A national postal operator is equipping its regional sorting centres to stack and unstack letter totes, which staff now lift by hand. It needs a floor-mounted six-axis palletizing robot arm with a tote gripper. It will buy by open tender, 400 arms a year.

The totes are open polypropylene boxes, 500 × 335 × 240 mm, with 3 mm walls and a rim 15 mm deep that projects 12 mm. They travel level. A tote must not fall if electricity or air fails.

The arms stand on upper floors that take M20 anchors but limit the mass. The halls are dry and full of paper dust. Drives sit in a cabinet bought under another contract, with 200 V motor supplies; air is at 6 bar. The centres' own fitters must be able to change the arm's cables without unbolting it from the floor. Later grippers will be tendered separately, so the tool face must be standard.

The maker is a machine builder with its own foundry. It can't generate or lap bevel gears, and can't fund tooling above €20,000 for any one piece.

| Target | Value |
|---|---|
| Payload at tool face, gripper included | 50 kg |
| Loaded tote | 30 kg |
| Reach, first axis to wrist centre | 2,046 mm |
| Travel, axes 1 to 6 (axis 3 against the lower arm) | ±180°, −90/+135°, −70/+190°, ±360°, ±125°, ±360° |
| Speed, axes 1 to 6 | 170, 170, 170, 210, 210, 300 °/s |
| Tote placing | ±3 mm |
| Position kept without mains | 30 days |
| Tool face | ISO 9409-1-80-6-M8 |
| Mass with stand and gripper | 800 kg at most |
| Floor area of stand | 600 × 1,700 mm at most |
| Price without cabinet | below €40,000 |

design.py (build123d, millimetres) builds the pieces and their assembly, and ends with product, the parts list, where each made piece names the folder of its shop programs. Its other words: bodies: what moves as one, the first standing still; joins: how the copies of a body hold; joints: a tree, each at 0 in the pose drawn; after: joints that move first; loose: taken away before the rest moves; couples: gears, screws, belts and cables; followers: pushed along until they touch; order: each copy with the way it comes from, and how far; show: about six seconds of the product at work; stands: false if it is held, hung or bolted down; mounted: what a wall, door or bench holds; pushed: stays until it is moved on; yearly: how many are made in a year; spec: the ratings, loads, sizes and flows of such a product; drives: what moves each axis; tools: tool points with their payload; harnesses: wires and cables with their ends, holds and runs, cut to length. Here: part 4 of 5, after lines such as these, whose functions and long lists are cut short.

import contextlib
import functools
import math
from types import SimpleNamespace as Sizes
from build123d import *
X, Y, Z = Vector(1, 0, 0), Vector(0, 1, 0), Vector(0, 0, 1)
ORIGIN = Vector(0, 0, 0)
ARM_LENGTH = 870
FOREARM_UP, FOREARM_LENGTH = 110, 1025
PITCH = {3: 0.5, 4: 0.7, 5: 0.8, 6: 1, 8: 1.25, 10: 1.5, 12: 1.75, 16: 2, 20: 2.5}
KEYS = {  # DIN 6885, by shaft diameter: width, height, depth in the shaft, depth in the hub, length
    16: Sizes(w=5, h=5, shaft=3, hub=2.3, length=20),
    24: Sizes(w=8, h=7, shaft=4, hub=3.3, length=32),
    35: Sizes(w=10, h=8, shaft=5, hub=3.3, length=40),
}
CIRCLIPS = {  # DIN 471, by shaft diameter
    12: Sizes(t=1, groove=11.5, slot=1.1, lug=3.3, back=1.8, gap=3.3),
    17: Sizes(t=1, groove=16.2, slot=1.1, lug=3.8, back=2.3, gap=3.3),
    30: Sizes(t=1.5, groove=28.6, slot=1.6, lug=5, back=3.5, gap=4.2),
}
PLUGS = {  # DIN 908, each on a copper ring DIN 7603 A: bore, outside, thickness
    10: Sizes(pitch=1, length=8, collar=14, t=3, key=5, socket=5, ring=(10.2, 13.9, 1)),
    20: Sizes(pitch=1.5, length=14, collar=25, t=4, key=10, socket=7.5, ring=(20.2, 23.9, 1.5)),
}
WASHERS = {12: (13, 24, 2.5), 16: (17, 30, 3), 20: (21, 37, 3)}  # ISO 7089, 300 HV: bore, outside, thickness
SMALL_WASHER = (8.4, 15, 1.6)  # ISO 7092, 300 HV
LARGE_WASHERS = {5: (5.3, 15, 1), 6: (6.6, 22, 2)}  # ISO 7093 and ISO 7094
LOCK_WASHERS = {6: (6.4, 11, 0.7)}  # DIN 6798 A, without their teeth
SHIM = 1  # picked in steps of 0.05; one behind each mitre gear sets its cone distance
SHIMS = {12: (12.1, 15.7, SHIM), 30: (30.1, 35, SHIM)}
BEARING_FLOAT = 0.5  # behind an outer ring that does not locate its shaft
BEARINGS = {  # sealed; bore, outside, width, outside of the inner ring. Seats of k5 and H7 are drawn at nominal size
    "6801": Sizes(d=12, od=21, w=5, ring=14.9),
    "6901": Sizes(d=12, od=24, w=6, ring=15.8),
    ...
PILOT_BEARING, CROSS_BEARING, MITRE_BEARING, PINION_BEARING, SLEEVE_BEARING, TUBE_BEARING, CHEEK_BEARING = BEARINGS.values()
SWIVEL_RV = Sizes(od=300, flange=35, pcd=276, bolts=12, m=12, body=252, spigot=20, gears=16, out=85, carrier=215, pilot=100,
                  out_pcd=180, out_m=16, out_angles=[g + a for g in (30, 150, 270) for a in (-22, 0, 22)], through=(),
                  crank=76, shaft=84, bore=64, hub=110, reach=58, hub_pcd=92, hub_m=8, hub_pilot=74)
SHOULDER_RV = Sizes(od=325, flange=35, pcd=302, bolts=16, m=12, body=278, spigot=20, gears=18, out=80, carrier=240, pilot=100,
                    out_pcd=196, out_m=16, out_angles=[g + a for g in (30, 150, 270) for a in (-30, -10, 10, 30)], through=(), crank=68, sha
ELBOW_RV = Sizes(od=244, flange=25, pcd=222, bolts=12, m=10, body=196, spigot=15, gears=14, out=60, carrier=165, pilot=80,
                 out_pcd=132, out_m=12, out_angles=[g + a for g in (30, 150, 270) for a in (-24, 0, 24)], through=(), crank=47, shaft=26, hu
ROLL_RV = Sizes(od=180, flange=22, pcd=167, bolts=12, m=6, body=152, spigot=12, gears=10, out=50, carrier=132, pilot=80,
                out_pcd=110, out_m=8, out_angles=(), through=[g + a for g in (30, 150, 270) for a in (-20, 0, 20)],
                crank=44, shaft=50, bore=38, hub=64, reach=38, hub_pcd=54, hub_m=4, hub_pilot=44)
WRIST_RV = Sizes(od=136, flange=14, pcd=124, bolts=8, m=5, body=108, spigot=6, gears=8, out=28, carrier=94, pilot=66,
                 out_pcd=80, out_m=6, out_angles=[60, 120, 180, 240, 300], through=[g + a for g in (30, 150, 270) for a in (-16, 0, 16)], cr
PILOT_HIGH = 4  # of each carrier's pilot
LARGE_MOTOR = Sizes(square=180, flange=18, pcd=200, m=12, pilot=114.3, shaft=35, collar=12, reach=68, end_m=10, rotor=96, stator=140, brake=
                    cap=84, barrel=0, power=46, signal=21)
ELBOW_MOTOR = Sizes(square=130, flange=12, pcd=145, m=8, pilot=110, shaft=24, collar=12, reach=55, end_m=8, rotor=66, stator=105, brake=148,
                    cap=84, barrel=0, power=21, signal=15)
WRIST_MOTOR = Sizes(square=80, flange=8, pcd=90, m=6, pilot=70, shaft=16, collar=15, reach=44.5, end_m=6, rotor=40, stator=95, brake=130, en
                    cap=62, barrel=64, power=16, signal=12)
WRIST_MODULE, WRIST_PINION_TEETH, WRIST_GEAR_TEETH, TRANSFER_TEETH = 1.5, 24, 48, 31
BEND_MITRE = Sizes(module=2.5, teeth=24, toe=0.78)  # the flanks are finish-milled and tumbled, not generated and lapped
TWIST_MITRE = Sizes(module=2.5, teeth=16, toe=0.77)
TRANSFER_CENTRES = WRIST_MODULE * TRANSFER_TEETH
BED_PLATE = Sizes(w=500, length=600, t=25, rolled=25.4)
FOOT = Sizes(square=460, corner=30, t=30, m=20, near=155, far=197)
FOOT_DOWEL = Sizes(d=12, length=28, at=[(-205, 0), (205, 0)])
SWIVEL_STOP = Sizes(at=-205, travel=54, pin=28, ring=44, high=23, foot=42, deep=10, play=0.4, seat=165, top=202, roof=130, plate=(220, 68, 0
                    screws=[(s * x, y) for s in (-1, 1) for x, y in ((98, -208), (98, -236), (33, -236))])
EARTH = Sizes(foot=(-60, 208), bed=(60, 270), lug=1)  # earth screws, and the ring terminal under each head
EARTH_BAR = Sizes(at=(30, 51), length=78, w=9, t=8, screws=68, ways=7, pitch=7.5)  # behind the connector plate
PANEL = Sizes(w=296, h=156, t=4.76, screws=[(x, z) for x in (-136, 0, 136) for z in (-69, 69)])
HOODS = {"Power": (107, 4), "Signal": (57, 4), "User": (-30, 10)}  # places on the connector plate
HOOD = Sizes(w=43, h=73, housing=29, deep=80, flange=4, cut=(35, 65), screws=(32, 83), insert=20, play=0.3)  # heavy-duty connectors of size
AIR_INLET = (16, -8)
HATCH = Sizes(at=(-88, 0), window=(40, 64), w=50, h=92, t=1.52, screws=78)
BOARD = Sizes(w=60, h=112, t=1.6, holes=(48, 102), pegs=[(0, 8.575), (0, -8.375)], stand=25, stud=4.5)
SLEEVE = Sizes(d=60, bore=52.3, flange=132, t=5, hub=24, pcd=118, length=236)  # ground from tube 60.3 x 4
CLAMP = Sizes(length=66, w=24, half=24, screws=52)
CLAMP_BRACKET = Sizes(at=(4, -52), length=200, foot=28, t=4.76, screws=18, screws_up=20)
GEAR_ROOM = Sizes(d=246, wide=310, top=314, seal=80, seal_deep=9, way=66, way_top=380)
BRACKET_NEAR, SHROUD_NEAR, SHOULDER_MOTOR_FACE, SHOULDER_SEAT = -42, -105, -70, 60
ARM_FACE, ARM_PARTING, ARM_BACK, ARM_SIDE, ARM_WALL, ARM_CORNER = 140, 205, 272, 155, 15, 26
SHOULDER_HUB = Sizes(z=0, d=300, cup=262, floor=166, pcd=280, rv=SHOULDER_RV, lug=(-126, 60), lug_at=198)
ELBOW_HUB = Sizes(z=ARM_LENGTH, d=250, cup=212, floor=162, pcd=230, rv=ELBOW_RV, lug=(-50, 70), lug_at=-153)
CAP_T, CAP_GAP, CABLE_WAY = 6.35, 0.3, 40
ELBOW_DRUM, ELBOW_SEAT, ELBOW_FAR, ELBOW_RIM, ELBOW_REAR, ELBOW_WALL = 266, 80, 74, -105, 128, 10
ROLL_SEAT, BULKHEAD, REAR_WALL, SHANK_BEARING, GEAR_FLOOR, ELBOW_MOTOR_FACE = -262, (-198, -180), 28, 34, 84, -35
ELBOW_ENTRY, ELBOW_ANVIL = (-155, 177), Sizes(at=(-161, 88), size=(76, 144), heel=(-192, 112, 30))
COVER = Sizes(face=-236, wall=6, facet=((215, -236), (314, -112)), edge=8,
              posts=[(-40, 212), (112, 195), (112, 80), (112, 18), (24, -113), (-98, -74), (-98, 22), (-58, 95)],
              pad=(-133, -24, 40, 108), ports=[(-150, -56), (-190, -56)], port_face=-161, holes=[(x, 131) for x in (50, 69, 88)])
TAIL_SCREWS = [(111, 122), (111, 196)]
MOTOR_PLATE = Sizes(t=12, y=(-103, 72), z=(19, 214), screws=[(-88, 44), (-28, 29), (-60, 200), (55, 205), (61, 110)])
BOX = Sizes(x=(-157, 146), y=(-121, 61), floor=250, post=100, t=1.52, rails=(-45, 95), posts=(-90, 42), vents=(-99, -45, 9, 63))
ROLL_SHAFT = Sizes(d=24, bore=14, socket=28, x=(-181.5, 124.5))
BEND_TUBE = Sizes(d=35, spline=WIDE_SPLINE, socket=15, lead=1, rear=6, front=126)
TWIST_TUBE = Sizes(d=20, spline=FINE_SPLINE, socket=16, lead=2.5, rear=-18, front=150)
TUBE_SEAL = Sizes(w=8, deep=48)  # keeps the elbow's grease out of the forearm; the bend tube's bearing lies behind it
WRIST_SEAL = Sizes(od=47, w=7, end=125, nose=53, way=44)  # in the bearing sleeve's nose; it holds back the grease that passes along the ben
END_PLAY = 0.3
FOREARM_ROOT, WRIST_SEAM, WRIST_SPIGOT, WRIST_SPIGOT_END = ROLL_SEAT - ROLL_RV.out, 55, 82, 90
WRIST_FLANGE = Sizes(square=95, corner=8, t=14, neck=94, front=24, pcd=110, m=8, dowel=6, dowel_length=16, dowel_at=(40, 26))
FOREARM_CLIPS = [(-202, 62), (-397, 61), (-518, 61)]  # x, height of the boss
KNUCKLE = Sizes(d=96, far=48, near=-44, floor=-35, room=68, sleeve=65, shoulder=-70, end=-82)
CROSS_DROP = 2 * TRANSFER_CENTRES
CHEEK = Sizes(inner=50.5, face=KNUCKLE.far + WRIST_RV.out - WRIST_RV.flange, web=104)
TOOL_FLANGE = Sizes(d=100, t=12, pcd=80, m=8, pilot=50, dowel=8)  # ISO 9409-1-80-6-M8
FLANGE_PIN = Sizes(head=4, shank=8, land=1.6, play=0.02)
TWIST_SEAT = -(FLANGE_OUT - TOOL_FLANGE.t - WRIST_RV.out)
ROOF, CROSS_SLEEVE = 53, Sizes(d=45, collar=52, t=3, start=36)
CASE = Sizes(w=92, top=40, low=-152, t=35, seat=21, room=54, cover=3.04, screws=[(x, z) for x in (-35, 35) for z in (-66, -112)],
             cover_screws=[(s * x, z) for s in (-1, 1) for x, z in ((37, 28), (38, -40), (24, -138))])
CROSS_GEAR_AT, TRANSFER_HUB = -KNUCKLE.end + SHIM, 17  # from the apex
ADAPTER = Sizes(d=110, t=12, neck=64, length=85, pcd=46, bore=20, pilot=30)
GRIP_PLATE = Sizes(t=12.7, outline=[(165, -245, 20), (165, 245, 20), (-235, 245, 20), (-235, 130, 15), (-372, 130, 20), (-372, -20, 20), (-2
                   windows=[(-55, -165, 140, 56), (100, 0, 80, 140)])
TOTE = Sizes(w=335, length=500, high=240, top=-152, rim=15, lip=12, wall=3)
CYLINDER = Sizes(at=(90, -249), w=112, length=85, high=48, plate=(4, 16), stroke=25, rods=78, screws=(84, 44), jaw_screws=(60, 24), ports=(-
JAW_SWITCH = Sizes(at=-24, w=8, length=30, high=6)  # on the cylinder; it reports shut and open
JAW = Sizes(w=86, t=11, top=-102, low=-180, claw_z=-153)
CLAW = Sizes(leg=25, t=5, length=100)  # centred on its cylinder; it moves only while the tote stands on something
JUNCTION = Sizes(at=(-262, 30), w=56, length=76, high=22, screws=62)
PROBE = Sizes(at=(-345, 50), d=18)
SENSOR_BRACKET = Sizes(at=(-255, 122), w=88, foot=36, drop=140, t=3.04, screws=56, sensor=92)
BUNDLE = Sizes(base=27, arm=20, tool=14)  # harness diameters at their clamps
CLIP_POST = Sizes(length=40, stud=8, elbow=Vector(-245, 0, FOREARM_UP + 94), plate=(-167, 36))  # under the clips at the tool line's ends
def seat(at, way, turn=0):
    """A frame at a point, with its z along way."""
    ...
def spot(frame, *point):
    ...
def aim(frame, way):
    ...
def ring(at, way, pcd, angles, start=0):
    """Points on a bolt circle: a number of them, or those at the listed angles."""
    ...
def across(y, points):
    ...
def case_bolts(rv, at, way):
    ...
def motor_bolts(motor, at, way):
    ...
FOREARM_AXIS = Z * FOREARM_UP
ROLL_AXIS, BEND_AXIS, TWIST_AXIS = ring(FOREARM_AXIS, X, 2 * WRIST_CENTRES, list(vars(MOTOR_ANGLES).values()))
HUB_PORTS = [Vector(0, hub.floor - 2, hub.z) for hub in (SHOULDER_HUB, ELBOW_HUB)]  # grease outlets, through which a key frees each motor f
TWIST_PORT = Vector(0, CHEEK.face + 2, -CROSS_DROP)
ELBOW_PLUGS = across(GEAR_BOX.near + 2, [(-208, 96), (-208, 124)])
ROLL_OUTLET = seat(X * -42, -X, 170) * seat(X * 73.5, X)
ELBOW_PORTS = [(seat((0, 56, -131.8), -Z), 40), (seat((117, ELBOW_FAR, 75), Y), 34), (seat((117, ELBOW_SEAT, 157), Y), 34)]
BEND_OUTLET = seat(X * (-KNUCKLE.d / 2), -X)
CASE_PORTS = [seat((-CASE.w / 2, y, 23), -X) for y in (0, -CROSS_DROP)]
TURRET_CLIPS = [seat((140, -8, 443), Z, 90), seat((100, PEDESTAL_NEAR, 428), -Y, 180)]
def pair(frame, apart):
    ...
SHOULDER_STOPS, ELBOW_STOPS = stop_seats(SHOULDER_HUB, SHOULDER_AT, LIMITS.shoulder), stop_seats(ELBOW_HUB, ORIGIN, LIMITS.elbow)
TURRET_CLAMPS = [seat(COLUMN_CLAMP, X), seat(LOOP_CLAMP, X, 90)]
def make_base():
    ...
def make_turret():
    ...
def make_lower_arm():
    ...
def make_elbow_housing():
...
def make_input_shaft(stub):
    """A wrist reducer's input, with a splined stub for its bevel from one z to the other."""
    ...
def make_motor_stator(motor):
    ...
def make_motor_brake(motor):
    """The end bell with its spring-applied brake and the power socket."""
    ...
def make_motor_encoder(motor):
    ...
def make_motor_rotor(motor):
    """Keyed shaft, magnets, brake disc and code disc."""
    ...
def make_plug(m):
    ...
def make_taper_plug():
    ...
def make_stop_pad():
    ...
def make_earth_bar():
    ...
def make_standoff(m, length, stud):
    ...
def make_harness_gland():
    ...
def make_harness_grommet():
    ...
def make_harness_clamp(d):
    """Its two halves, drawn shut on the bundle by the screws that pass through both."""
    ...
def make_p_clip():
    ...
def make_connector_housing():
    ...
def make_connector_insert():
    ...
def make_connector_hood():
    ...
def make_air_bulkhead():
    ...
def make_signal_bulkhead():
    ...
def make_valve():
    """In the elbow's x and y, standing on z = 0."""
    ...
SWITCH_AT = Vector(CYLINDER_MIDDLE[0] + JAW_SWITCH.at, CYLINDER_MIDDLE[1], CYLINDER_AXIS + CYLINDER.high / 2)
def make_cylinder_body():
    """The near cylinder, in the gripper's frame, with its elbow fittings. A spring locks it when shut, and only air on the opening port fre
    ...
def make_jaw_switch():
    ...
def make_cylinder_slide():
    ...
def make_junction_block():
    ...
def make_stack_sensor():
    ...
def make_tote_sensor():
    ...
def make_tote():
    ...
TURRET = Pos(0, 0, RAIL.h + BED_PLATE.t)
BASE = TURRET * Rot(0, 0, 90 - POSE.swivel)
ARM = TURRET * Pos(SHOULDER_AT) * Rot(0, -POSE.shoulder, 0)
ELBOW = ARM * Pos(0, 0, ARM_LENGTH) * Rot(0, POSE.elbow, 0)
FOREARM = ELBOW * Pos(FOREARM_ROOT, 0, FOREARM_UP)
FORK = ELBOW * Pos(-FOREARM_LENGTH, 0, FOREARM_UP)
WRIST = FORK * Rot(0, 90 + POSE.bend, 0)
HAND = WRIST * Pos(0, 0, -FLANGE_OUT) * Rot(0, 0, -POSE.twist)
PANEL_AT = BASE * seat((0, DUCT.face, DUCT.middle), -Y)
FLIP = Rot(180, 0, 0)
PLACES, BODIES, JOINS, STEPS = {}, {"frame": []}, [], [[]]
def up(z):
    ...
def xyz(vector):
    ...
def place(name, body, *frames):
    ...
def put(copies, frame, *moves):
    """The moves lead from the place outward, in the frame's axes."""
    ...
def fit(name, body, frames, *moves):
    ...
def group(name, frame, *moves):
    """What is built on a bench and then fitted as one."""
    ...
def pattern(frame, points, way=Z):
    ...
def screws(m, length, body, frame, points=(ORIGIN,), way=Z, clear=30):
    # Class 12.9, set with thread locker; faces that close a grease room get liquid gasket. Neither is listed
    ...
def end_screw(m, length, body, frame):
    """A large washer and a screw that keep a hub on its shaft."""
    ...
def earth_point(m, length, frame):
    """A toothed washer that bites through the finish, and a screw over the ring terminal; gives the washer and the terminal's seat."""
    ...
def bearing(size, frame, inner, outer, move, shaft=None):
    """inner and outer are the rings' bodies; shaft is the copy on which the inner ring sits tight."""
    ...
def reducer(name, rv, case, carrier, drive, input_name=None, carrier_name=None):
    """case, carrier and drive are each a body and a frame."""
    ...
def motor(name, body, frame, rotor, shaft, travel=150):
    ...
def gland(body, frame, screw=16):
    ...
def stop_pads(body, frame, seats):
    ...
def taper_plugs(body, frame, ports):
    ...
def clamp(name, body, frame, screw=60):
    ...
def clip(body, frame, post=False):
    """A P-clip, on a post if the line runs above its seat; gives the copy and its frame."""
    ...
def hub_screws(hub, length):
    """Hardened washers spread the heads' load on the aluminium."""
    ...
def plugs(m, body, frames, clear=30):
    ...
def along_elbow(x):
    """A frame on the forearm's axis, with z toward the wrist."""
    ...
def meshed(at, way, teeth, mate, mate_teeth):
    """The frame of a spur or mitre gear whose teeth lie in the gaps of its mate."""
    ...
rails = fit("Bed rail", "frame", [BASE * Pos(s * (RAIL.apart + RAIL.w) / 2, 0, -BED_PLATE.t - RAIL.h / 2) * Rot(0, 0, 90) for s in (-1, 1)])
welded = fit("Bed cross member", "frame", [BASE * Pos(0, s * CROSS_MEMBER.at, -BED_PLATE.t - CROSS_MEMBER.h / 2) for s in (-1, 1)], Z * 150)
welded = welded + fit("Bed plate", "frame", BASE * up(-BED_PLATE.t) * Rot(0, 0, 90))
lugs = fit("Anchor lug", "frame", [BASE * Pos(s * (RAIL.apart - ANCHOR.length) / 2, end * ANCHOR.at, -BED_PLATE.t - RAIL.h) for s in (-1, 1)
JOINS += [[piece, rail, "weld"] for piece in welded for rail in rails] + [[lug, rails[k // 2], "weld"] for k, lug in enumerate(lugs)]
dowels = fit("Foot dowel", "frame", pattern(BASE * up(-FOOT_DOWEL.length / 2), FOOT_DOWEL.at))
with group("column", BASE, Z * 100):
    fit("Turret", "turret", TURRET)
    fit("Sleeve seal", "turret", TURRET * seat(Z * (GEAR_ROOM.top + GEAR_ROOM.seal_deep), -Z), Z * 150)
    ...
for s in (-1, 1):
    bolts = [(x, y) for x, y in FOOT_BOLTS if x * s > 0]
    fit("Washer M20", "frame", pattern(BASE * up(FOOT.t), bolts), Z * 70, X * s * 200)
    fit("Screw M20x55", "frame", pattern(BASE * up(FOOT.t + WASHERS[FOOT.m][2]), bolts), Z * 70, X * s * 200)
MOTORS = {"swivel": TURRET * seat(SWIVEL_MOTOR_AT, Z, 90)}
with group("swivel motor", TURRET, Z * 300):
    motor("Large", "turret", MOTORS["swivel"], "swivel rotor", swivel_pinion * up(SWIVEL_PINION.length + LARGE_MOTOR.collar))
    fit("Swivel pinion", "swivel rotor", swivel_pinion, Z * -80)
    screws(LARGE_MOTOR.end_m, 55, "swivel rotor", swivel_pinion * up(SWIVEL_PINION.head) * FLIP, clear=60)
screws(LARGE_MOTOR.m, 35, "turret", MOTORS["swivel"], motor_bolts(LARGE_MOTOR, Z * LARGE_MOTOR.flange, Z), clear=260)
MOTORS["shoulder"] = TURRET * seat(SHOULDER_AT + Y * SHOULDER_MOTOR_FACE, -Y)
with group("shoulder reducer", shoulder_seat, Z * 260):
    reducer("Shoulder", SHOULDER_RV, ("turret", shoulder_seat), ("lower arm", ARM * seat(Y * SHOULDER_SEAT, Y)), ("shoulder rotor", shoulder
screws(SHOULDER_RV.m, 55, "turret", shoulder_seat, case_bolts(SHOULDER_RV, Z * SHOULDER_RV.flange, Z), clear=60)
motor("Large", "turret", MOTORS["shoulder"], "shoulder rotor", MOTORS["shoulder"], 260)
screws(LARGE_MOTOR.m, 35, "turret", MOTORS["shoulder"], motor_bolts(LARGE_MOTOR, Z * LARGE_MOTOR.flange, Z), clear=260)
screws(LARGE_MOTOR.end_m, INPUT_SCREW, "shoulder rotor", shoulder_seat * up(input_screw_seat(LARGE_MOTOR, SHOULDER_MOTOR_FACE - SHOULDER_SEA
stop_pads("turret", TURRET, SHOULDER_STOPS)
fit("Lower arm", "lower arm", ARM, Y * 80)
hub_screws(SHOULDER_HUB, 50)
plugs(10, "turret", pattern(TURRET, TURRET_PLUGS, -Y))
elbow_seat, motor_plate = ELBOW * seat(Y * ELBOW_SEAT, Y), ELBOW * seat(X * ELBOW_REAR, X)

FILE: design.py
bend_gear, twist_gear = [seat(FOREARM_AXIS + X * x, -X) for x in (BEND_GEAR_AT, TWIST_GEAR_AT)]
roll_gear = seat(FOREARM_AXIS + X * ROLL_GEAR_AT, X)
roll_pinion = ELBOW * meshed(ROLL_AXIS + X * ROLL_PINION.at, X, WRIST_PINION_TEETH, roll_gear, WRIST_GEAR_TEETH)
MOTORS["elbow"] = ELBOW * seat(Y * ELBOW_MOTOR_FACE, -Y, 180)
MOTORS |= {axis: ELBOW * seat(at + X * MOTOR_FACE, X, -90) for axis, at in (("roll", ROLL_AXIS), ("bend", BEND_AXIS), ("twist", TWIST_AXIS))}
with group("elbow", ELBOW, Y * -80):
    fit("Elbow housing", "elbow", ELBOW)
    stop_pads("elbow", ELBOW, ELBOW_STOPS)
    taper_plugs("elbow", ELBOW, [port for port, _ in ELBOW_PORTS])
    with group("elbow reducer", elbow_seat, Z * 180):
        reducer("Elbow", ELBOW_RV, ("elbow", elbow_seat), ("lower arm", ARM * seat((0, ELBOW_SEAT, ARM_LENGTH), Y)), ("elbow rotor", elbow_seat))
    screws(ELBOW_RV.m, 45, "elbow", elbow_seat, case_bolts(ELBOW_RV, Z * ELBOW_RV.flange, Z), clear=50)
    motor("Elbow", "elbow", MOTORS["elbow"], "elbow rotor", MOTORS["elbow"] * Rot(0, 0, 180))
    screws(ELBOW_MOTOR.m, 25, "elbow", MOTORS["elbow"], motor_bolts(ELBOW_MOTOR, Z * ELBOW_MOTOR.flange, Z), clear=190)
    screws(ELBOW_MOTOR.end_m, INPUT_SCREW, "elbow rotor", elbow_seat * up(input_screw_seat(ELBOW_MOTOR, ELBOW_MOTOR_FACE - ELBOW_SEAT)), clear=80)
    with group("roll pinion", ELBOW, X * -130):
        fit("Roll pinion", "roll rotor", roll_pinion)
        bearing("6203", roll_pinion * up(BULKHEAD[0] - ROLL_PINION.at), "roll rotor", "elbow", Z * 60)
        fit("Circlip 17", "roll rotor", roll_pinion * up(BULKHEAD[0] - ROLL_PINION.at + PINION_BEARING.w))
        fit("Key 5x5", "roll rotor", roll_pinion * key_place(WRIST_MOTOR.shaft, ROLL_PINION.key), Z * 30)
    for turn in (90, 270):  # two washers keep the outer ring in
        keeper = ELBOW * seat(ROLL_AXIS + X * BULKHEAD[0], -X, turn) * Pos(25, 0, 0)
        fit("Large washer M5", "elbow", keeper, Vector(3, 0, 2), Z * 90)
        screws(5, 10, "elbow", keeper * up(LARGE_WASHERS[5][2]), clear=80)
    fit("Roll shaft", "roll rotor", roll_pinion * up(ROLL_SHAFT.x[0] - ROLL_PINION.at), Z * 330)
    with group("input gears", ELBOW, X * 170):
        fit("Bend gear", "bend shaft", ELBOW * bend_gear)
        bearing("6907", along_elbow(GEAR_FLOOR), "bend shaft", "elbow", Z * 100)
        bearing("6806", along_elbow(SHANK_BEARING + SLEEVE_BEARING.w), "bend shaft", "elbow", Z * 60)
        bearing("6801", ELBOW * bend_gear, "twist shaft", "bend shaft", Z * -50)
        fit("Twist gear", "twist shaft", ELBOW * twist_gear, Z * -150)
        bearing("6801", along_elbow(BEND_TUBE.rear + PILOT_BEARING.w), "twist shaft", "bend shaft", Z * 50)
        fit("Circlip 12", "twist shaft", along_elbow(BEND_TUBE.rear))
    bearing("6801", motor_plate * Pos(0, FOREARM_UP), "twist shaft", "elbow", Z * 30)
    fit("Motor plate", "elbow", motor_plate)
    screws(6, 16, "elbow", motor_plate * up(MOTOR_PLATE.t - 6.5), MOTOR_PLATE.screws)
    motor("Wrist", "elbow", MOTORS["roll"], "roll rotor", roll_pinion * up(MOTOR_FACE - ROLL_PINION.at), 70)
    for axis, at, gear, hub in (("bend", BEND_AXIS, bend_gear, up(-WRIST_PINION_LENGTH)), ("twist", TWIST_AXIS, twist_gear, FLIP)):
        shaft = ELBOW * meshed(at + X * MOTOR_FACE, X, WRIST_PINION_TEETH, gear, WRIST_GEAR_TEETH)
        with group(f"{axis} motor", shaft, Z * 220):
            motor("Wrist", "elbow", MOTORS[axis], f"{axis} rotor", shaft)
            put(place("Wrist pinion", f"{axis} rotor", shaft * up(-WRIST_MOTOR.collar) * hub), shaft, Z * -50)
            end_screw(WRIST_MOTOR.end_m, 16, f"{axis} rotor", shaft * up(-WRIST_MOTOR.collar - WRIST_PINION_LENGTH) * FLIP)
    for axis in ("roll", "bend", "twist"):
        screws(WRIST_MOTOR.m, 16, "elbow", MOTORS[axis], motor_bolts(WRIST_MOTOR, Z * WRIST_MOTOR.flange, Z), clear=170)
hub_screws(ELBOW_HUB, 40)
plugs(10, "elbow", pattern(ELBOW, ELBOW_PLUGS, -Y))
plugs(20, "lower arm", pattern(ARM, HUB_PORTS, Y), clear=120)

# ---------------------------------------------------------------- axis 4: roll
roll_seat = ELBOW * seat(FOREARM_AXIS + X * ROLL_SEAT, -X)
with group("forearm", roll_seat, Z * 320):
    reducer("Roll", ROLL_RV, ("elbow", roll_seat), ("forearm", roll_seat), ("roll input", roll_seat))
    with group("sealed forearm", FOREARM, X * -360):
        fit("Forearm", "forearm", FOREARM)
        bearing("6907", FOREARM * seat(X * -(TUBE_SEAL.deep + TUBE_SEAL.w + BEARING_FLOAT), -X), "bend shaft", "forearm", Z * -90)
        fit("Bend tube", "bend shaft", along_elbow(BEND_TUBE.rear + BEND_TUBE.socket - END_PLAY), Z * -640)
        fit("Tube seal", "forearm", FOREARM * seat(X * -(TUBE_SEAL.deep + TUBE_SEAL.w), X), Z * 420)
        taper_plugs("forearm", FOREARM, [ROLL_OUTLET])
    screws(ROLL_RV.out_m, 80, "forearm", roll_seat, ring(Z * -ROLL_RV.spigot, Z, ROLL_RV.out_pcd, ROLL_RV.through), -Z)
    fit("Roll gear", "roll input", ELBOW * roll_gear, Z * 270)
    screws(ROLL_RV.hub_m, 20, "roll input", ELBOW * roll_gear, ring(Z * (ROLL_PINION.face - 2), Z, ROLL_RV.hub_pcd, 6))
screws(ROLL_RV.m, 35, "elbow", roll_seat, case_bolts(ROLL_RV, Z * ROLL_RV.flange, Z))
fit("Twist tube", "twist shaft", along_elbow(TWIST_TUBE.rear + TWIST_TUBE.socket - END_PLAY), Z * 1000)

# ---------------------------------------------------------------- axes 5 and 6: bend and twist
drivers = seat(ORIGIN, X)
bend_bevel = FORK * meshed(ORIGIN, Y, BEND_MITRE.teeth, drivers, BEND_MITRE.teeth)
upper_cross = FORK * meshed(ORIGIN, -Y, TWIST_MITRE.teeth, drivers, TWIST_MITRE.teeth)
idler = meshed(spot(WRIST, Z * -TRANSFER_CENTRES), -Y, TRANSFER_TEETH, upper_cross, TRANSFER_TEETH)
lower_cross = meshed(spot(WRIST, Z * -CROSS_DROP), -Y, TRANSFER_TEETH, idler, TRANSFER_TEETH)
twist_bevel = meshed(lower_cross.position, aim(WRIST, -Z), TWIST_MITRE.teeth, lower_cross, TWIST_MITRE.teeth)
bend_seat, twist_seat = seat(Y * (CHEEK.face + WRIST_RV.flange), -Y), seat(Z * TWIST_SEAT, -Z)

gear_case, flange = WRIST * seat(Y * KNUCKLE.shoulder, -Y), HAND * FLIP * up(-TOOL_FLANGE.t)
CROSS_SHAFTS = {"upper cross shaft": upper_cross, "lower cross shaft": lower_cross}


def cross_shaft(body, housing):
    frame = CROSS_SHAFTS[body]
    bearing("6001", frame * up(CROSS_SLEEVE.start), body, housing, Z * -110)
    with group(body, frame, Z * -170):
        fit("Cross shaft", body, frame)
        fit("Shim", body, frame * up(CROSS_SLEEVE.start - SHIM), Z * 90)
    bearing("6901", frame * up(-KNUCKLE.end - CROSS_BEARING.w), body, housing, Z * 40)
    fit("Shim", body, frame * up(-KNUCKLE.end), Z * 30)


with group("wrist", FORK, X * -200):
    fit("Wrist base", "forearm", FORK)
    fit("Wrist dowel", "forearm", FORK * seat((WRIST_SEAM - WRIST_FLANGE.dowel_length / 2, *WRIST_FLANGE.dowel_at), X))
    taper_plugs("forearm", FORK, [BEND_OUTLET])
    cross_shaft("upper cross shaft", "forearm")
    bearing("6810", FORK * seat(Y * KNUCKLE.shoulder, -Y), "forearm", "wrist", Z * 50, "Wrist base-1")
    with group("bevel cartridge", FORK, X * 100):
        fit("Bearing sleeve", "forearm", FORK * drivers)
        bearing("6806", FORK * drivers * up(MITRE.shoulder), "bend shaft", "forearm", Z * -30)
        fit("Large shim", "bend shaft", FORK * drivers * up(MITRE.shoulder - SHIM), Z * -30)
        fit("Bend drive bevel", "bend shaft", FORK * drivers, Z * -110)
        bearing("6806", FORK * drivers * up(MITRE.sleeve_end - SLEEVE_BEARING.w), "bend shaft", "forearm", Z * 50)
        fit("Circlip 30", "bend shaft", FORK * drivers * up(MITRE.sleeve_end))
        bearing("6901", FORK * drivers * up(MITRE.pilot), "twist shaft", "bend shaft", Z * -30)
        fit("Shim", "twist shaft", FORK * drivers * up(MITRE.pilot - SHIM), Z * -30)
        fit("Twist drive bevel", "twist shaft", FORK * drivers, Z * -140)
        bearing("6801", FORK * drivers * up(BEND_TUBE.front - PILOT_BEARING.w), "twist shaft", "bend shaft", Z * 40)
        fit("Circlip 12", "twist shaft", FORK * drivers * up(BEND_TUBE.front))
        fit("Wrist seal", "forearm", FORK * seat(X * WRIST_SEAL.end, -X), Z * -40)
    screws(4, 12, "forearm", FORK * drivers, ring(Z * MITRE.sleeve_end, Z, SLEEVE_PCD, 6), clear=60)
    with group("wrist body", WRIST, Y * 170):
        fit("Wrist body", "wrist", WRIST)
        with group("cross cartridge", lower_cross, Z * 80):
            fit("Cross sleeve", "wrist", lower_cross)
            cross_shaft("lower cross shaft", "wrist")
        with group("twist reducer", WRIST, Z * -60):
            reducer("Wrist", WRIST_RV, ("wrist", WRIST * twist_seat), ("hand", flange * up(-WRIST_RV.out)), ("twist input", twist_bevel * up(-TWIST_SEAT - CROSS_DROP)), "Twist", "Twist")
            fit("Shim", "twist input", twist_bevel * up(TWIST_BEVEL_BACK), Z * -30)
            fit("Twist bevel", "twist input", twist_bevel, Z * -30)
            end_screw(5, 12, "twist input", twist_bevel * up(MITRE.front) * FLIP)
        screws(WRIST_RV.m, 25, "wrist", WRIST * twist_seat, case_bolts(WRIST_RV, Z * WRIST_RV.flange, Z))
    with group("bend reducer", WRIST, Y * 70):
        reducer("Wrist", WRIST_RV, ("wrist", WRIST * bend_seat), ("forearm", FORK * bend_seat), ("bend input", bend_bevel * up(bend_seat.position.Y) * FLIP), "Bend")
        fit("Shim", "bend input", bend_bevel * up(MITRE.hub), Z * -30)
        fit("Bend bevel", "bend input", bend_bevel, Z * -30)
        end_screw(5, 12, "bend input", bend_bevel * up(MITRE.floor) * FLIP)
    screws(WRIST_RV.out_m, 45, "forearm", FORK * bend_seat, ring(Z * -WRIST_RV.spigot, Z, WRIST_RV.out_pcd, WRIST_RV.through), -Z)
    fit("Bend cover", "wrist", WRIST * bend_seat * FLIP)
    screws(WRIST_RV.m, 30, "wrist", WRIST * bend_seat * FLIP, case_bolts(WRIST_RV, Z * BEND_COVER.flange, Z))
    plugs(10, "wrist", [WRIST * bend_seat * FLIP * up(BEND_COVER.high), WRIST * seat(TWIST_PORT, Y)])
    with group("gear case", gear_case, Z * 50):
        fit("Gear case", "wrist", gear_case)
        taper_plugs("wrist", gear_case, CASE_PORTS)
        fit("Shim", "wrist", idler * up(-KNUCKLE.end), Z * 30)
        with group("idler", idler, Z * 30):
            fit("Idler gear", "idler", idler * up(CROSS_GEAR_AT))
            bearing("6901", idler * up(CROSS_GEAR_AT), "wrist", "idler", Z * -20)
            bearing("6901", idler * up(CROSS_GEAR_AT + IDLER.face - CROSS_BEARING.w), "wrist", "idler", Z * 20)
        fit("Idler pin", "wrist", idler * up(CROSS_GEAR_AT), Z * 40)
        screws(5, 16, "wrist", idler * up(-KNUCKLE.shoulder) * FLIP)
    screws(6, 30, "wrist", gear_case * up(CASE.seat), CASE.screws)
    for body, frame in CROSS_SHAFTS.items():
        fit("Transfer gear", body, frame * up(CROSS_GEAR_AT), Z * 30)
        fit("Circlip 12", body, frame * up(CROSS_GEAR_AT + TRANSFER_HUB), Z * 20)
    fit("Gear cover", "wrist", gear_case * up(CASE.t))
    screws(4, 12, "wrist", gear_case * up(CASE.t + CASE.cover), CASE.cover_screws)
for s in (-1, 1):
    bolts = pattern(FORK, [p for p in wrist_bolts(WRIST_SEAM + WRIST_FLANGE.t) if p.Z * s > 0], X)
    fit("Small washer", "forearm", bolts, Z * 20, Y * s * 150)
    fit("Screw M8x35", "forearm", [bolt * up(SMALL_WASHER[2]) for bolt in bolts], Z * 37, Y * s * 150)
taper_plugs("hand", flange, [up(PILOT_HIGH)])
fit("Dowel", "hand", flange * Pos(TOOL_FLANGE.pcd / 2, 0, FLANGE_PIN.head) * FLIP, Z * -30)
fit("Tool flange", "hand", flange)
screws(WRIST_RV.out_m, 16, "hand", flange, ring(Z * (TOOL_FLANGE.t - 6.5), Z, WRIST_RV.out_pcd, WRIST_RV.out_angles))

# ---------------------------------------------------------------- cable ways, connector plate and covers
# The harness is drawn in first; the connector plate, clamps, caps and glands close round it, and all of them open again from outside
panel_face = PANEL_AT * up(PANEL.t)
clamp_bracket = PANEL_AT * Pos(*CLAMP_BRACKET.at, -CLAMP_BRACKET.length / 2) * seat(ORIGIN, Y, -90)
INSERTS = ("Connector insert", "Signal insert", "User insert")
earth_bar = PANEL_AT * Pos(*EARTH_BAR.at) * FLIP
CLAMPS = [clamp_bracket * seat(((CLAMP.w - CLAMP_BRACKET.length) / 2, 0, CLAMP_BRACKET.t), Z, 90), *[TURRET * frame for frame in TURRET_CLAMPS]]
with group("connector plate", PANEL_AT, Z * 220):
    fit("Connector plate", "frame", PANEL_AT)
    for at, insert in zip(pattern(panel_face, HOODS.values()), INSERTS):
        fit(insert, "frame", at)
        fit("Connector housing", "frame", at)
    screws(4, 8, "frame", panel_face * up(HOOD.flange), HOOD_SCREWS)
    fit("Air bulkhead", "frame", panel_face * Pos(*AIR_INLET))
    fit("Earth bar", "frame", earth_bar)
    screws(4, 12, "frame", earth_bar, pair(up(EARTH_BAR.t), EARTH_BAR.screws))
    fit("Clamp bracket", "frame", clamp_bracket, X * -60)
    screws(5, 10, "frame", PANEL_AT * up(-CLAMP_BRACKET.t), CLAMP_BRACKET_SCREWS, -Z)
    clamp("Harness clamp", "frame", CLAMPS[0], screw=55)
    fit("Board post", "frame", pattern(PANEL_AT, BOARD_POSTS, -Z), Z * 30)
    fit("Battery board", "frame", PANEL_AT * Pos(*HATCH.at, -BOARD.stand - BOARD.t), Z * -40)
    screws(3, 6, "frame", PANEL_AT * up(-BOARD.stand - BOARD.t), BOARD_POSTS, -Z)
screws(5, 12, "frame", panel_face, PANEL.screws)
foot_earth = earth_point(6, 12, BASE * Pos(*EARTH.foot, FOOT.t + 2))
bed_earth = earth_point(6, 12, BASE * Pos(*EARTH.bed, BED_PLATE.rolled - BED_PLATE.t))
fit("Battery lid", "frame", panel_face * Pos(*HATCH.at))
screws(4, 6, "frame", panel_face * up(HATCH.t), HATCH_SCREWS)
hoods = fit("Connector hood", "frame", pattern(panel_face, [HOODS["Power"], HOODS["Signal"]])) + fit("User hood", "frame", panel_face * Pos(*HOODS["User"]))
JOINS += [[hood, f"Connector housing-{k}", "clamp"] for k, hood in enumerate(hoods, 1)]

clamp("Harness clamp", "turret", CLAMPS[1])
clamp("Loop clamp", "turret", CLAMPS[2])
MOTOR_CLIPS = [clip("turret", TURRET * frame) for frame in TURRET_CLIPS]
GLANDS = {}
for name, hub in (("Shoulder", SHOULDER_HUB), ("Elbow", ELBOW_HUB)):
    cap = ARM * seat((0, ARM_BACK, hub.z), Y)
    GLANDS[name.lower()] = cap * up(CAP_T)
    for turn in (0, 180):
        fit(f"{name} cap", "lower arm", cap * Rot(0, 0, turn), X * 160)
    screws(6, 16, "lower arm", cap, ring(Z * CAP_T, Z, hub.pcd, 6))
    gland("lower arm", cap * up(CAP_T), screw=14)
GLANDS["entry"] = ELBOW * seat(across(ELBOW_SEAT, [ELBOW_ENTRY])[0], Y)
gland("elbow", GLANDS["entry"])

fit("Cover post", "elbow", pattern(ELBOW, across(ELBOW_RIM, COVER.posts), -Y), Z * 140)
fit("Motor cover", "elbow", ELBOW, Y * 260)
screws(6, 16, "elbow", ELBOW, across(ELBOW_SEAT + COVER.wall - 0.5, TAIL_SCREWS), Y)
AIR_PORT, SIGNAL_PORT = pattern(ELBOW, [(COVER.port_face, y, z) for y, z in COVER.ports], -X)
with group("elbow cover", ELBOW, Y * -150):
    fit("Elbow cover", "elbow", ELBOW)
    fit("Air bulkhead", "elbow", AIR_PORT)
    fit("Signal bulkhead", "elbow", SIGNAL_PORT)
screws(6, 16, "elbow", ELBOW, across(COVER.face + 0.5, COVER.posts), -Y)

tray = ELBOW * Pos(BOX_MIDDLE)
with group("valve tray", ELBOW, Z * 60):
    fit("Valve tray", "elbow", tray)
    fit("Valve", "elbow", ELBOW * up(BOX.floor + BOX.t), X * 25, Z * 120)
    screws(5, 10, "elbow", ELBOW * up(BOX.floor), VALVE_SCREWS, -Z)
fit("Lid post", "elbow", pattern(tray * up(BOX.t), BOX_POSTS), Z * 120)
fit("Valve lid", "elbow", tray * seat(Z * (BOX.post + 2 * BOX.t), -Z, -90), Z * -120)
screws(6, 12, "elbow", tray * up(BOX.post + 2 * BOX.t), BOX_POSTS)
CLIPS = [clip("elbow", ELBOW * Pos(CLIP_POST.elbow), post=True)] + [clip("forearm", FOREARM * Pos(x, 0, high)) for x, high in FOREARM_CLIPS]

# ---------------------------------------------------------------- gripper
plate_top, plate_under = HAND * up(-ADAPTER.length), HAND * up(-ADAPTER.length - GRIP_PLATE.t)
JAWS = {"near jaw": HAND, "far jaw": HAND * Rot(0, 0, 180)}
junction, probe = plate_top * Pos(*JUNCTION.at), plate_top * Pos(*PROBE.at)
bracket = plate_under * seat((SENSOR_BRACKET.at[0], SENSOR_BRACKET.at[1] - SENSOR_BRACKET.foot / 2), -Z, -90)
tote_sensor = bracket * seat((SENSOR_BRACKET.foot / 2 - SENSOR_BRACKET.t, 0, SENSOR_BRACKET.sensor), -X)
with group("gripper adapter", HAND, Z * -60):
    fit("Gripper adapter", "hand", HAND * FLIP)
    fit("Dowel", "hand", HAND * FLIP * Pos(TOOL_FLANGE.pcd / 2, 0, -FLANGE_PIN.head), Z * -30)
screws(TOOL_FLANGE.m, 20, "hand", HAND * FLIP, ring(Z * ADAPTER.t, Z, TOOL_FLANGE.pcd, 6, start=30), clear=70)
with group("gripper", HAND, Z * -80):
    fit("Gripper plate", "hand", plate_under)
    fit("Tote guide", "hand", pattern(plate_under, GUIDES, -Z))
    screws(8, 30, "hand", plate_top, GUIDES)
    fit("Junction block", "hand", junction)
    screws(5, 30, "hand", plate_top * up(JUNCTION.high), JUNCTION_SCREWS)
    fit("Stack sensor", "hand", probe)
    fit("Sensor bracket", "hand", bracket)
    screws(5, 12, "hand", plate_under * up(-SENSOR_BRACKET.t), BRACKET_SCREWS, -Z, 150)
    fit("Tote sensor", "hand", tote_sensor)
    screws(3, 16, "hand", tote_sensor, [(0, s * 15, 13) for s in (-1, 1)])
    for jaw, end in JAWS.items():
        put(place("Cylinder body", "hand", end) + place("Cylinder slide", jaw, end), end, Z * -120)
    screws(8, 25, "hand", plate_top, both_ends(CYLINDER_SCREWS))
    for end in JAWS.values():
        fit("Jaw switch", "hand", end * Pos(SWITCH_AT))
        screws(3, 10, "hand", end * Pos(SWITCH_AT + Z * JAW_SWITCH.high))
    CLIPS.append(clip("hand", plate_top * Pos(*CLIP_POST.plate), post=True))
screws(8, 25, "hand", plate_under, ring(ORIGIN, Z, ADAPTER.pcd, 6), -Z, 90)
fit("Tote", "tote", HAND * up(TOTE.top), Z * -100)
for jaw, end in JAWS.items():
    with group(jaw, end, Y * -60):
        fit("Jaw bracket", jaw, end * seat(Y * JAW_FACE, -Y))
        fit("Claw", jaw, end * Pos(CYLINDER.at[0], JAW_FACE, TOTE.top - TOTE.rim - CLAW.t), Y * 30)
        screws(5, 16, jaw, end, across(JAW_FACE - JAW.t, [(x, JAW.claw_z) for x in CLAW_SCREWS]), -Y)
    screws(6, 20, jaw, end, across(JAW_FACE - JAW.t, JAW_SCREWS), -Y)
JOINS += [["Circlip 30-1", "Bend drive bevel-1", "snap"], ["Cable sleeve-1", "Sleeve flange-1", "press"]]
# Seals and dowels are sold oversize and drawn at nominal size
JOINS += [["Sleeve seal-1", "Turret-1", "press"], ["Tube seal-1", "Forearm-1", "press"], ["Wrist seal-1", "Bearing sleeve-1", "press"],
          ["Dowel-1", "Twist reducer carrier-1", "press"], ["Dowel-2", "Gripper adapter-1", "press"], ["Wrist dowel-1", "Wrist base-1", "press"]]
JOINS += [[dowel, "Bed plate-1", "press"] for dowel in dowels]


def copies(name, piece):
    return [frame * piece for frame in PLACES[name]]


if __name__ == "__main__":
    assembly = Compound(children=[
        *copies("Bed rail", make_bed_rail()),  # Bed rail
        *copies("Bed cross member", make_bed_cross_member()),  # Bed cross member
        *copies("Bed plate", make_bed_plate()),  # Bed plate
        *copies("Anchor lug", make_anchor_lug()),  # Anchor lug
        *copies("Turret", make_turret()),  # Turret
        *copies("Sleeve seal", make_shaft_seal(SLEEVE.d, GEAR_ROOM.seal, 8)),  # Sleeve seal
        *copies("Swivel reducer case", make_reducer_case(SWIVEL_RV)),  # Swivel reducer case
        *copies("Swivel reducer seal", make_reducer_seal(SWIVEL_RV)),  # Swivel reducer seal
        *copies("Swivel reducer carrier", make_reducer_carrier(SWIVEL_RV)),  # Swivel reducer carrier
        *copies("Swivel reducer input", make_hollow_input(SWIVEL_RV)),  # Swivel reducer input
        *copies("Swivel O-ring", make_o_ring(SWIVEL_RV)),  # Swivel O-ring
        *copies("Centre gear", make_centre_gear()),  # Centre gear
        *copies("Base", make_base()),  # Base
        *copies("Foot dowel", make_dowel(FOOT_DOWEL.d, FOOT_DOWEL.length)),  # Foot dowel
        *copies("Stop pin", make_stop_pin()),  # Stop pin
        *copies("Stop plate", make_stop_plate()),  # Stop plate
        *copies("Stop ring", make_washer(SWIVEL_STOP.pin + 0.1, SWIVEL_STOP.ring, SWIVEL_STOP.high)),  # Stop ring
        *copies("Cable sleeve", make_cable_sleeve()),  # Cable sleeve
        *copies("Sleeve flange", make_sleeve_flange()),  # Sleeve flange
        *copies("Harness clamp", make_harness_clamp(BUNDLE.base)),  # Harness clamp
        *copies("Loop clamp", make_harness_clamp(BUNDLE.arm)),  # Loop clamp
        *copies("Clamp bracket", make_clamp_bracket()),  # Clamp bracket
        *copies("Large motor stator", make_motor_stator(LARGE_MOTOR)),  # Large motor stator
        *copies("Large motor brake", make_motor_brake(LARGE_MOTOR)),  # Large motor brake
        *copies("Large motor encoder", make_motor_encoder(LARGE_MOTOR)),  # Large motor encoder
        *copies("Large motor rotor", make_motor_rotor(LARGE_MOTOR)),  # Large motor rotor
        *copies("Swivel pinion", make_swivel_pinion()),  # Swivel pinion
        *copies("Shoulder reducer case", make_reducer_case(SHOULDER_RV)),  # Shoulder reducer case
        *copies("Shoulder reducer seal", make_reducer_seal(SHOULDER_RV)),  # Shoulder reducer seal
        *copies("Shoulder reducer carrier", make_reducer_carrier(SHOULDER_RV)),  # Shoulder reducer carrier
        *copies("Shoulder reducer input", make_input_gear(SHOULDER_RV, LARGE_MOTOR, SHOULDER_MOTOR_FACE - SHOULDER_SEAT)),  # Shoulder reducer input
        *copies("Shoulder O-ring", make_o_ring(SHOULDER_RV)),  # Shoulder O-ring
        *copies("Lower arm", make_lower_arm()),  # Lower arm
        *copies("Stop pad", make_stop_pad()),  # Stop pad
        *copies("Elbow housing", make_elbow_housing()),  # Elbow housing
        *copies("Elbow reducer case", make_reducer_case(ELBOW_RV)),  # Elbow reducer case
        *copies("Elbow reducer seal", make_reducer_seal(ELBOW_RV)),  # Elbow reducer seal
        *copies("Elbow reducer carrier", make_reducer_carrier(ELBOW_RV)),  # Elbow reducer carrier
        *copies("Elbow reducer input", make_input_gear(ELBOW_RV, ELBOW_MOTOR, ELBOW_MOTOR_FACE - ELBOW_SEAT)),  # Elbow reducer input
        *copies("Elbow O-ring", make_o_ring(ELBOW_RV)),  # Elbow O-ring
        *copies("Elbow motor stator", make_motor_stator(ELBOW_MOTOR)),  # Elbow motor stator
        *copies("Elbow motor brake", make_motor_brake(ELBOW_MOTOR)),  # Elbow motor brake
        *copies("Elbow motor encoder", make_motor_encoder(ELBOW_MOTOR)),  # Elbow motor encoder
        *copies("Elbow motor rotor", make_motor_rotor(ELBOW_MOTOR)),  # Elbow motor rotor
        *copies("Roll pinion", make_roll_pinion()),  # Roll pinion
        *copies("Roll shaft", make_roll_shaft()),  # Roll shaft
        *copies("Bend gear", make_bend_gear()),  # Bend gear
        *copies("Twist gear", make_twist_gear()),  # Twist gear
        *copies("Motor plate", make_motor_plate()),  # Motor plate
        *copies("Wrist motor stator", make_motor_stator(WRIST_MOTOR)),  # Wrist motor stator
        *copies("Wrist motor brake", make_motor_brake(WRIST_MOTOR)),  # Wrist motor brake
        *copies("Wrist motor encoder", make_motor_encoder(WRIST_MOTOR)),  # Wrist motor encoder
        *copies("Wrist motor rotor", make_motor_rotor(WRIST_MOTOR)),  # Wrist motor rotor
        *copies("Wrist pinion", make_wrist_pinion()),  # Wrist pinion
        *copies("Roll reducer case", make_reducer_case(ROLL_RV)),  # Roll reducer case
        *copies("Roll reducer seal", make_reducer_seal(ROLL_RV)),  # Roll reducer seal
        *copies("Roll reducer carrier", make_reducer_carrier(ROLL_RV)),  # Roll reducer carrier
        *copies("Roll reducer input", make_hollow_input(ROLL_RV)),  # Roll reducer input
        *copies("Roll O-ring", make_o_ring(ROLL_RV)),  # Roll O-ring
        *copies("Forearm", make_forearm()),  # Forearm
        *copies("Tube seal", make_shaft_seal(BEND_TUBE.d, TUBE_BEARING.od, TUBE_SEAL.w)),  # Tube seal
        *copies("Wrist seal", make_shaft_seal(BEND_TUBE.d, WRIST_SEAL.od, WRIST_SEAL.w)),  # Wrist seal
        *copies("Roll gear", make_roll_gear()),  # Roll gear
        *copies("Twist tube", make_twist_tube()),  # Twist tube
        *copies("Bend tube", make_bend_tube()),  # Bend tube
        *copies("Wrist base", make_wrist_base()),  # Wrist base
        *copies("Wrist dowel", make_dowel(WRIST_FLANGE.dowel, WRIST_FLANGE.dowel_length)),  # Wrist dowel
        *copies("Cross shaft", make_cross_shaft()),  # Cross shaft
        *copies("Shim", make_washer(*SHIMS[12])),  # Shim
        *copies("Large shim", make_washer(*SHIMS[30])),  # Large shim
        *copies("Bend drive bevel", make_bend_drive_bevel()),  # Bend drive bevel
        *copies("Twist drive bevel", make_twist_drive_bevel()),  # Twist drive bevel
        *copies("Wrist body", make_wrist_body()),  # Wrist body
        *copies("Cross sleeve", make_cross_sleeve()),  # Cross sleeve
        *copies("Wrist reducer case", make_reducer_case(WRIST_RV)),  # Wrist reducer case
        *copies("Wrist reducer seal", make_reducer_seal(WRIST_RV)),  # Wrist reducer seal
        *copies("Wrist reducer carrier", make_reducer_carrier(WRIST_RV)),  # Wrist reducer carrier
        *copies("Twist reducer carrier", make_reducer_carrier(WRIST_RV, sealed=True)),  # Twist reducer carrier
        *copies("Twist reducer input", make_input_shaft(TWIST_STUB)),  # Twist reducer input
        *copies("Wrist O-ring", make_o_ring(WRIST_RV)),  # Wrist O-ring
        *copies("Twist bevel", make_twist_bevel()),  # Twist bevel
        *copies("Bend reducer input", make_input_shaft(BEND_STUB)),  # Bend reducer input
        *copies("Bend bevel", make_bend_bevel()),  # Bend bevel
        *copies("Bend cover", make_bend_cover()),  # Bend cover
        *copies("Gear case", make_gear_case()),  # Gear case
        *copies("Idler gear", make_idler_gear()),  # Idler gear
        *copies("Idler pin", make_idler_pin()),  # Idler pin
        *copies("Transfer gear", make_transfer_gear()),  # Transfer gear
        *copies("Gear cover", make_gear_cover()),  # Gear cover
        *copies("Tool flange", make_tool_flange()),  # Tool flange
        *copies("Dowel", make_diamond_pin()),  # Dowel
        *copies("Harness gland", make_harness_gland()),  # Harness gland
        *copies("Harness grommet", make_harness_grommet()),  # Harness grommet
        *copies("Shoulder cap", make_shoulder_cap()),  # Shoulder cap
        *copies("Elbow cap", make_elbow_cap()),  # Elbow cap
        *copies("Connector plate", make_connector_plate()),  # Connector plate
        *copies("Connector housing", make_connector_housing()),  # Connector housing
        *copies("Connector insert", make_connector_insert()),  # Connector insert
        *copies("Signal insert", make_connector_insert()),  # Signal insert
        *copies("User insert", make_connector_insert()),  # User insert
        *copies("Earth bar", make_earth_bar()),  # Earth bar
        *copies("Air bulkhead", make_air_bulkhead()),  # Air bulkhead
        *copies("Board post", make_standoff(3, BOARD.stand, BOARD.stud)),  # Board post
        *copies("Battery board", make_battery_board()),  # Battery board
        *copies("Battery lid", make_battery_lid()),  # Battery lid
        *copies("Connector hood", make_connector_hood()),  # Connector hood
        *copies("User hood", make_connector_hood()),  # User hood
        *copies("Cover post", make_standoff(6, ELBOW_RIM - COVER.face - COVER.wall, 10)),  # Cover post
        *copies("Motor cover", make_motor_cover()),  # Motor cover
        *copies("Elbow cover", make_elbow_cover()),  # Elbow cover
        *copies("Signal bulkhead", make_signal_bulkhead()),  # Signal bulkhead
        *copies("Valve tray", make_valve_tray()),  # Valve tray
        *copies("Valve", make_valve()),  # Valve
        *copies("Lid post", make_standoff(6, BOX.post, 10)),  # Lid post
        *copies("Valve lid", make_valve_lid()),  # Valve lid
        *copies("P-clip", make_p_clip()),  # P-clip
        *copies("Clip post", make_standoff(5, CLIP_POST.length, CLIP_POST.stud)),  # Clip post
        *copies("Gripper adapter", make_gripper_adapter()),  # Gripper adapter
        *copies("Gripper plate", make_gripper_plate()),  # Gripper plate
        *copies("Tote guide", make_tote_guide()),  # Tote guide
        *copies("Junction block", make_junction_block()),  # Junction block
        *copies("Stack sensor", make_stack_sensor()),  # Stack sensor
        *copies("Sensor bracket", make_sensor_bracket()),  # Sensor bracket
        *copies("Tote sensor", make_tote_sensor()),  # Tote sensor
        *copies("Cylinder body", make_cylinder_body()),  # Cylinder body
        *copies("Cylinder slide", make_cylinder_slide()),  # Cylinder slide
        *copies("Jaw switch", make_jaw_switch()),  # Jaw switch
        *copies("Tote", make_tote()),  # Tote
        *copies("Jaw bracket", make_jaw_bracket()),  # Jaw bracket
        *copies("Claw", make_claw()),  # Claw
        *copies("Bearing 6001 inner ring", make_inner_ring(BEARINGS["6001"])),  # Bearing 6001 inner ring
        *copies("Bearing 6001 outer ring", make_outer_ring(BEARINGS["6001"])),  # Bearing 6001 outer ring
        *copies("Bearing 6203 inner ring", make_inner_ring(BEARINGS["6203"])),  # Bearing 6203 inner ring
        *copies("Bearing 6203 outer ring", make_outer_ring(BEARINGS["6203"])),  # Bearing 6203 outer ring
        *copies("Bearing 6801 inner ring", make_inner_ring(BEARINGS["6801"])),  # Bearing 6801 inner ring
        *copies("Bearing 6801 outer ring", make_outer_ring(BEARINGS["6801"])),  # Bearing 6801 outer ring
        *copies("Bearing 6806 inner ring", make_inner_ring(BEARINGS["6806"])),  # Bearing 6806 inner ring
        *copies("Bearing 6806 outer ring", make_outer_ring(BEARINGS["6806"])),  # Bearing 6806 outer ring
        *copies("Bearing 6810 inner ring", make_inner_ring(BEARINGS["6810"])),  # Bearing 6810 inner ring
        *copies("Bearing 6810 outer ring", make_outer_ring(BEARINGS["6810"])),  # Bearing 6810 outer ring
        *copies("Bearing 6901 inner ring", make_inner_ring(BEARINGS["6901"])),  # Bearing 6901 inner ring
        *copies("Bearing 6901 outer ring", make_outer_ring(BEARINGS["6901"])),  # Bearing 6901 outer ring
        *copies("Bearing 6907 inner ring", make_inner_ring(BEARINGS["6907"])),  # Bearing 6907 inner ring

        *copies("Bearing 6907 outer ring", make_outer_ring(BEARINGS["6907"])),  # Bearing 6907 outer ring
        *copies("Bearing sleeve", make_bearing_sleeve()),  # Bearing sleeve
        *copies("Circlip 12", make_circlip(12)),  # Circlip 12
        *copies("Circlip 17", make_circlip(17)),  # Circlip 17
        *copies("Circlip 30", make_circlip(30)),  # Circlip 30
        *copies("Key 5x5", make_key(16)),  # Key 5x5
        *copies("Large washer M5", make_washer(*LARGE_WASHERS[5])),  # Large washer M5
        *copies("Large washer M6", make_washer(*LARGE_WASHERS[6])),  # Large washer M6
        *copies("Lock washer M6", make_washer(*LOCK_WASHERS[6])),  # Lock washer M6
        *copies("Plug M10", make_plug(10)),  # Plug M10
        *copies("Plug M20", make_plug(20)),  # Plug M20
        *copies("Screw M3x6", make_cap_screw(3, 6)),  # Screw M3x6
        *copies("Screw M3x10", make_cap_screw(3, 10)),  # Screw M3x10
        *copies("Screw M3x16", make_cap_screw(3, 16)),  # Screw M3x16
        *copies("Screw M4x6", make_cap_screw(4, 6)),  # Screw M4x6
        *copies("Screw M4x8", make_cap_screw(4, 8)),  # Screw M4x8
        *copies("Screw M4x12", make_cap_screw(4, 12)),  # Screw M4x12
        *copies("Screw M4x20", make_cap_screw(4, 20)),  # Screw M4x20
        *copies("Screw M5x10", make_cap_screw(5, 10)),  # Screw M5x10
        *copies("Screw M5x12", make_cap_screw(5, 12)),  # Screw M5x12
        *copies("Screw M5x14", make_cap_screw(5, 14)),  # Screw M5x14
        *copies("Screw M5x16", make_cap_screw(5, 16)),  # Screw M5x16
        *copies("Screw M5x25", make_cap_screw(5, 25)),  # Screw M5x25
        *copies("Screw M5x30", make_cap_screw(5, 30)),  # Screw M5x30
        *copies("Screw M6x12", make_cap_screw(6, 12)),  # Screw M6x12
        *copies("Screw M6x16", make_cap_screw(6, 16)),  # Screw M6x16
        *copies("Screw M6x20", make_cap_screw(6, 20)),  # Screw M6x20
        *copies("Screw M6x30", make_cap_screw(6, 30)),  # Screw M6x30
        *copies("Screw M6x35", make_cap_screw(6, 35)),  # Screw M6x35
        *copies("Screw M6x45", make_cap_screw(6, 45)),  # Screw M6x45
        *copies("Screw M6x55", make_cap_screw(6, 55)),  # Screw M6x55
        *copies("Screw M6x60", make_cap_screw(6, 60)),  # Screw M6x60
        *copies("Screw M8x20", make_cap_screw(8, 20)),  # Screw M8x20
        *copies("Screw M8x25", make_cap_screw(8, 25)),  # Screw M8x25
        *copies("Screw M8x30", make_cap_screw(8, 30)),  # Screw M8x30
        *copies("Screw M8x35", make_cap_screw(8, 35)),  # Screw M8x35
        *copies("Screw M8x40", make_cap_screw(8, 40)),  # Screw M8x40
        *copies("Screw M8x70", make_cap_screw(8, 70)),  # Screw M8x70
        *copies("Screw M8x80", make_cap_screw(8, 80)),  # Screw M8x80
        *copies("Screw M10x30", make_cap_screw(10, 30)),  # Screw M10x30
        *copies("Screw M10x45", make_cap_screw(10, 45)),  # Screw M10x45
        *copies("Screw M10x55", make_cap_screw(10, 55)),  # Screw M10x55
        *copies("Screw M10x70", make_cap_screw(10, 70)),  # Screw M10x70
        *copies("Screw M12x35", make_cap_screw(12, 35)),  # Screw M12x35
        *copies("Screw M12x40", make_cap_screw(12, 40)),  # Screw M12x40
        *copies("Screw M12x55", make_cap_screw(12, 55)),  # Screw M12x55
        *copies("Screw M16x50", make_cap_screw(16, 50)),  # Screw M16x50
        *copies("Screw M20x55", make_cap_screw(20, 55)),  # Screw M20x55
        *copies("Sealing ring M10", make_washer(*PLUGS[10].ring)),  # Sealing ring M10
        *copies("Sealing ring M20", make_washer(*PLUGS[20].ring)),  # Sealing ring M20
        *copies("Small washer", make_washer(*SMALL_WASHER)),  # Small washer
        *copies("Taper plug", make_taper_plug()),  # Taper plug
        *copies("Washer M12", make_washer(*WASHERS[12])),  # Washer M12
        *copies("Washer M16", make_washer(*WASHERS[16])),  # Washer M16
        *copies("Washer M20", make_washer(*WASHERS[20])),  # Washer M20
    ])

# ================================================================ the list of pieces
GREY, WHITE, BLACK, YELLOW_ZINC = "#b4bbb8 paint", "#dcdedc paint", "black paint", "#c2b25a zinc steel"
IRON, DUCTILE, CAST_ALLOY, ALLOY = "cast iron", "ductile iron", "aluminium A356", "aluminium 6061-T6"
MILD, SHEET, C45, GEAR_STEEL, STAINLESS = "mild steel S235", "steel DC01", "steel C45", "case-hardening steel 16MnCr5", "stainless steel 304"
MADE = [
    (MILD, WHITE, ["Bed rail", "Bed cross member", "Bed plate", "Anchor lug"]),
    (IRON, GREY, ["Base"]),
    (DUCTILE, GREY, ["Turret"]),
    (CAST_ALLOY, GREY, ["Lower arm", "Elbow housing", "Elbow cover", "Motor cover", "Forearm", "Wrist base", "Wrist body"]),
    (ALLOY, GREY, ["Gear case", "Bend cover", "Shoulder cap", "Elbow cap"]),
    (SHEET, GREY, ["Gear cover"]),
    (SHEET, YELLOW_ZINC, ["Connector plate"]),
    (SHEET, BLACK, ["Battery lid"]),
    (SHEET, "zinc steel", ["Sensor bracket", "Clamp bracket"]),
    ("FR4", "green plastic", ["Battery board"]),
    (STAINLESS, "stainless steel", ["Valve tray", "Valve lid"]),
    (GEAR_STEEL, "steel", ["Centre gear", "Swivel pinion", "Roll pinion", "Roll gear", "Wrist pinion", "Bend gear", "Twist gear", "Bend drive bevel", "Bend bevel",
                           "Twist drive bevel", "Cross shaft", "Transfer gear", "Idler gear", "Twist bevel"]),
    (C45, "steel", ["Cable sleeve", "Sleeve flange", "Roll shaft", "Bearing sleeve", "Cross sleeve", "Idler pin"]),
    ("alloy steel 42CrMo4", "steel", ["Bend tube", "Twist tube"]),
    (C45, "blackened steel", ["Tool flange", "Stop pin"]),
    (C45, YELLOW_ZINC, ["Gripper adapter"]),
    (ALLOY, "aluminium", ["Motor plate", "Gripper plate", "Jaw bracket"]),
    (MILD, "blackened steel", ["Claw", "Stop plate"]),
    ("acetal (POM)", "black plastic", ["Tote guide"]),
]
PIECES = {name: {"folder": name.lower().replace(" ", "_"), "material": material, "finish": finish} for material, finish, names in MADE for name in names}


def buy(name, what, material, finish, grams, threads=(), **more):
    PIECES[name] = {"bought": what, "material": material, "finish": finish, "grams": grams, **({"threads": threads} if threads else {}), **more}


def thread(points, way, m, length, male=False, pitch=None):
    return [{"male": male, "d": m, "pitch": pitch or PITCH[m], "from": xyz(Vector(p)), "to": xyz(Vector(p) + way * length)} for p in points]


for name in PLACES:
    kind, size, *_ = name.split() + [""]
    if kind in (standards := {"Screw": "ISO4762", "Washer": "ISO7089"}):
        PIECES[name] = {"bought": f"{standards[kind]} {size}"}
    elif kind == "Bearing" and size in BEARINGS:
        b = BEARINGS[size]
        thin = {"6806": 2.9, "6907": 9.5, "6810": 6.1}.get(size)
        PIECES[name] = {"bought": f"thin section bearing {b.d} x {b.od} x {b.w}, radial, {thin} kN" if thin else f"BEARING {size}", "material": "steel", "finish": "steel"}
for d, clip in CIRCLIPS.items():
    PIECES[f"Circlip {d}"] = {"bought": f"shaft circlip DIN 471 {d} x {clip.t}, groove {clip.groove} x {clip.slot}", "material": "spring steel", "flexible": True}
PIECES["Key 5x5"] = {"bought": "parallel key DIN6885 A {w} x {h} x {length}, steel C45".format(**vars(KEYS[16])), "material": C45}
for standard, (m, (_, d, t)) in zip(("ISO7093", "ISO7094"), LARGE_WASHERS.items()):
    PIECES[f"Large washer M{m}"] = {"bought": f"large or penny washer {standard} M{m}, {d} x {t}, zinc steel", "material": "steel"}
for m, (_, d, t) in LOCK_WASHERS.items():
    PIECES[f"Lock washer M{m}"] = {"bought": f"toothed lock washer DIN6798 A M{m}, {d} x {t}", "material": "spring steel"}
for m, plug in PLUGS.items():
    PIECES[f"Plug M{m}"] = {"bought": f"screw plug DIN908 M{m}x{plug.pitch}, steel, hexagon socket {plug.key}", "material": "steel", "finish": "zinc steel",
                            "threads": thread([Z * -1.5 * plug.pitch], -Z, m, plug.length - 1.5 * plug.pitch, True, plug.pitch)}
    PIECES[f"Sealing ring M{m}"] = {"bought": f"copper sealing ring DIN7603 A {m} x {m + 4} x {plug.ring[2]}", "material": "copper", "finish": "copper"}
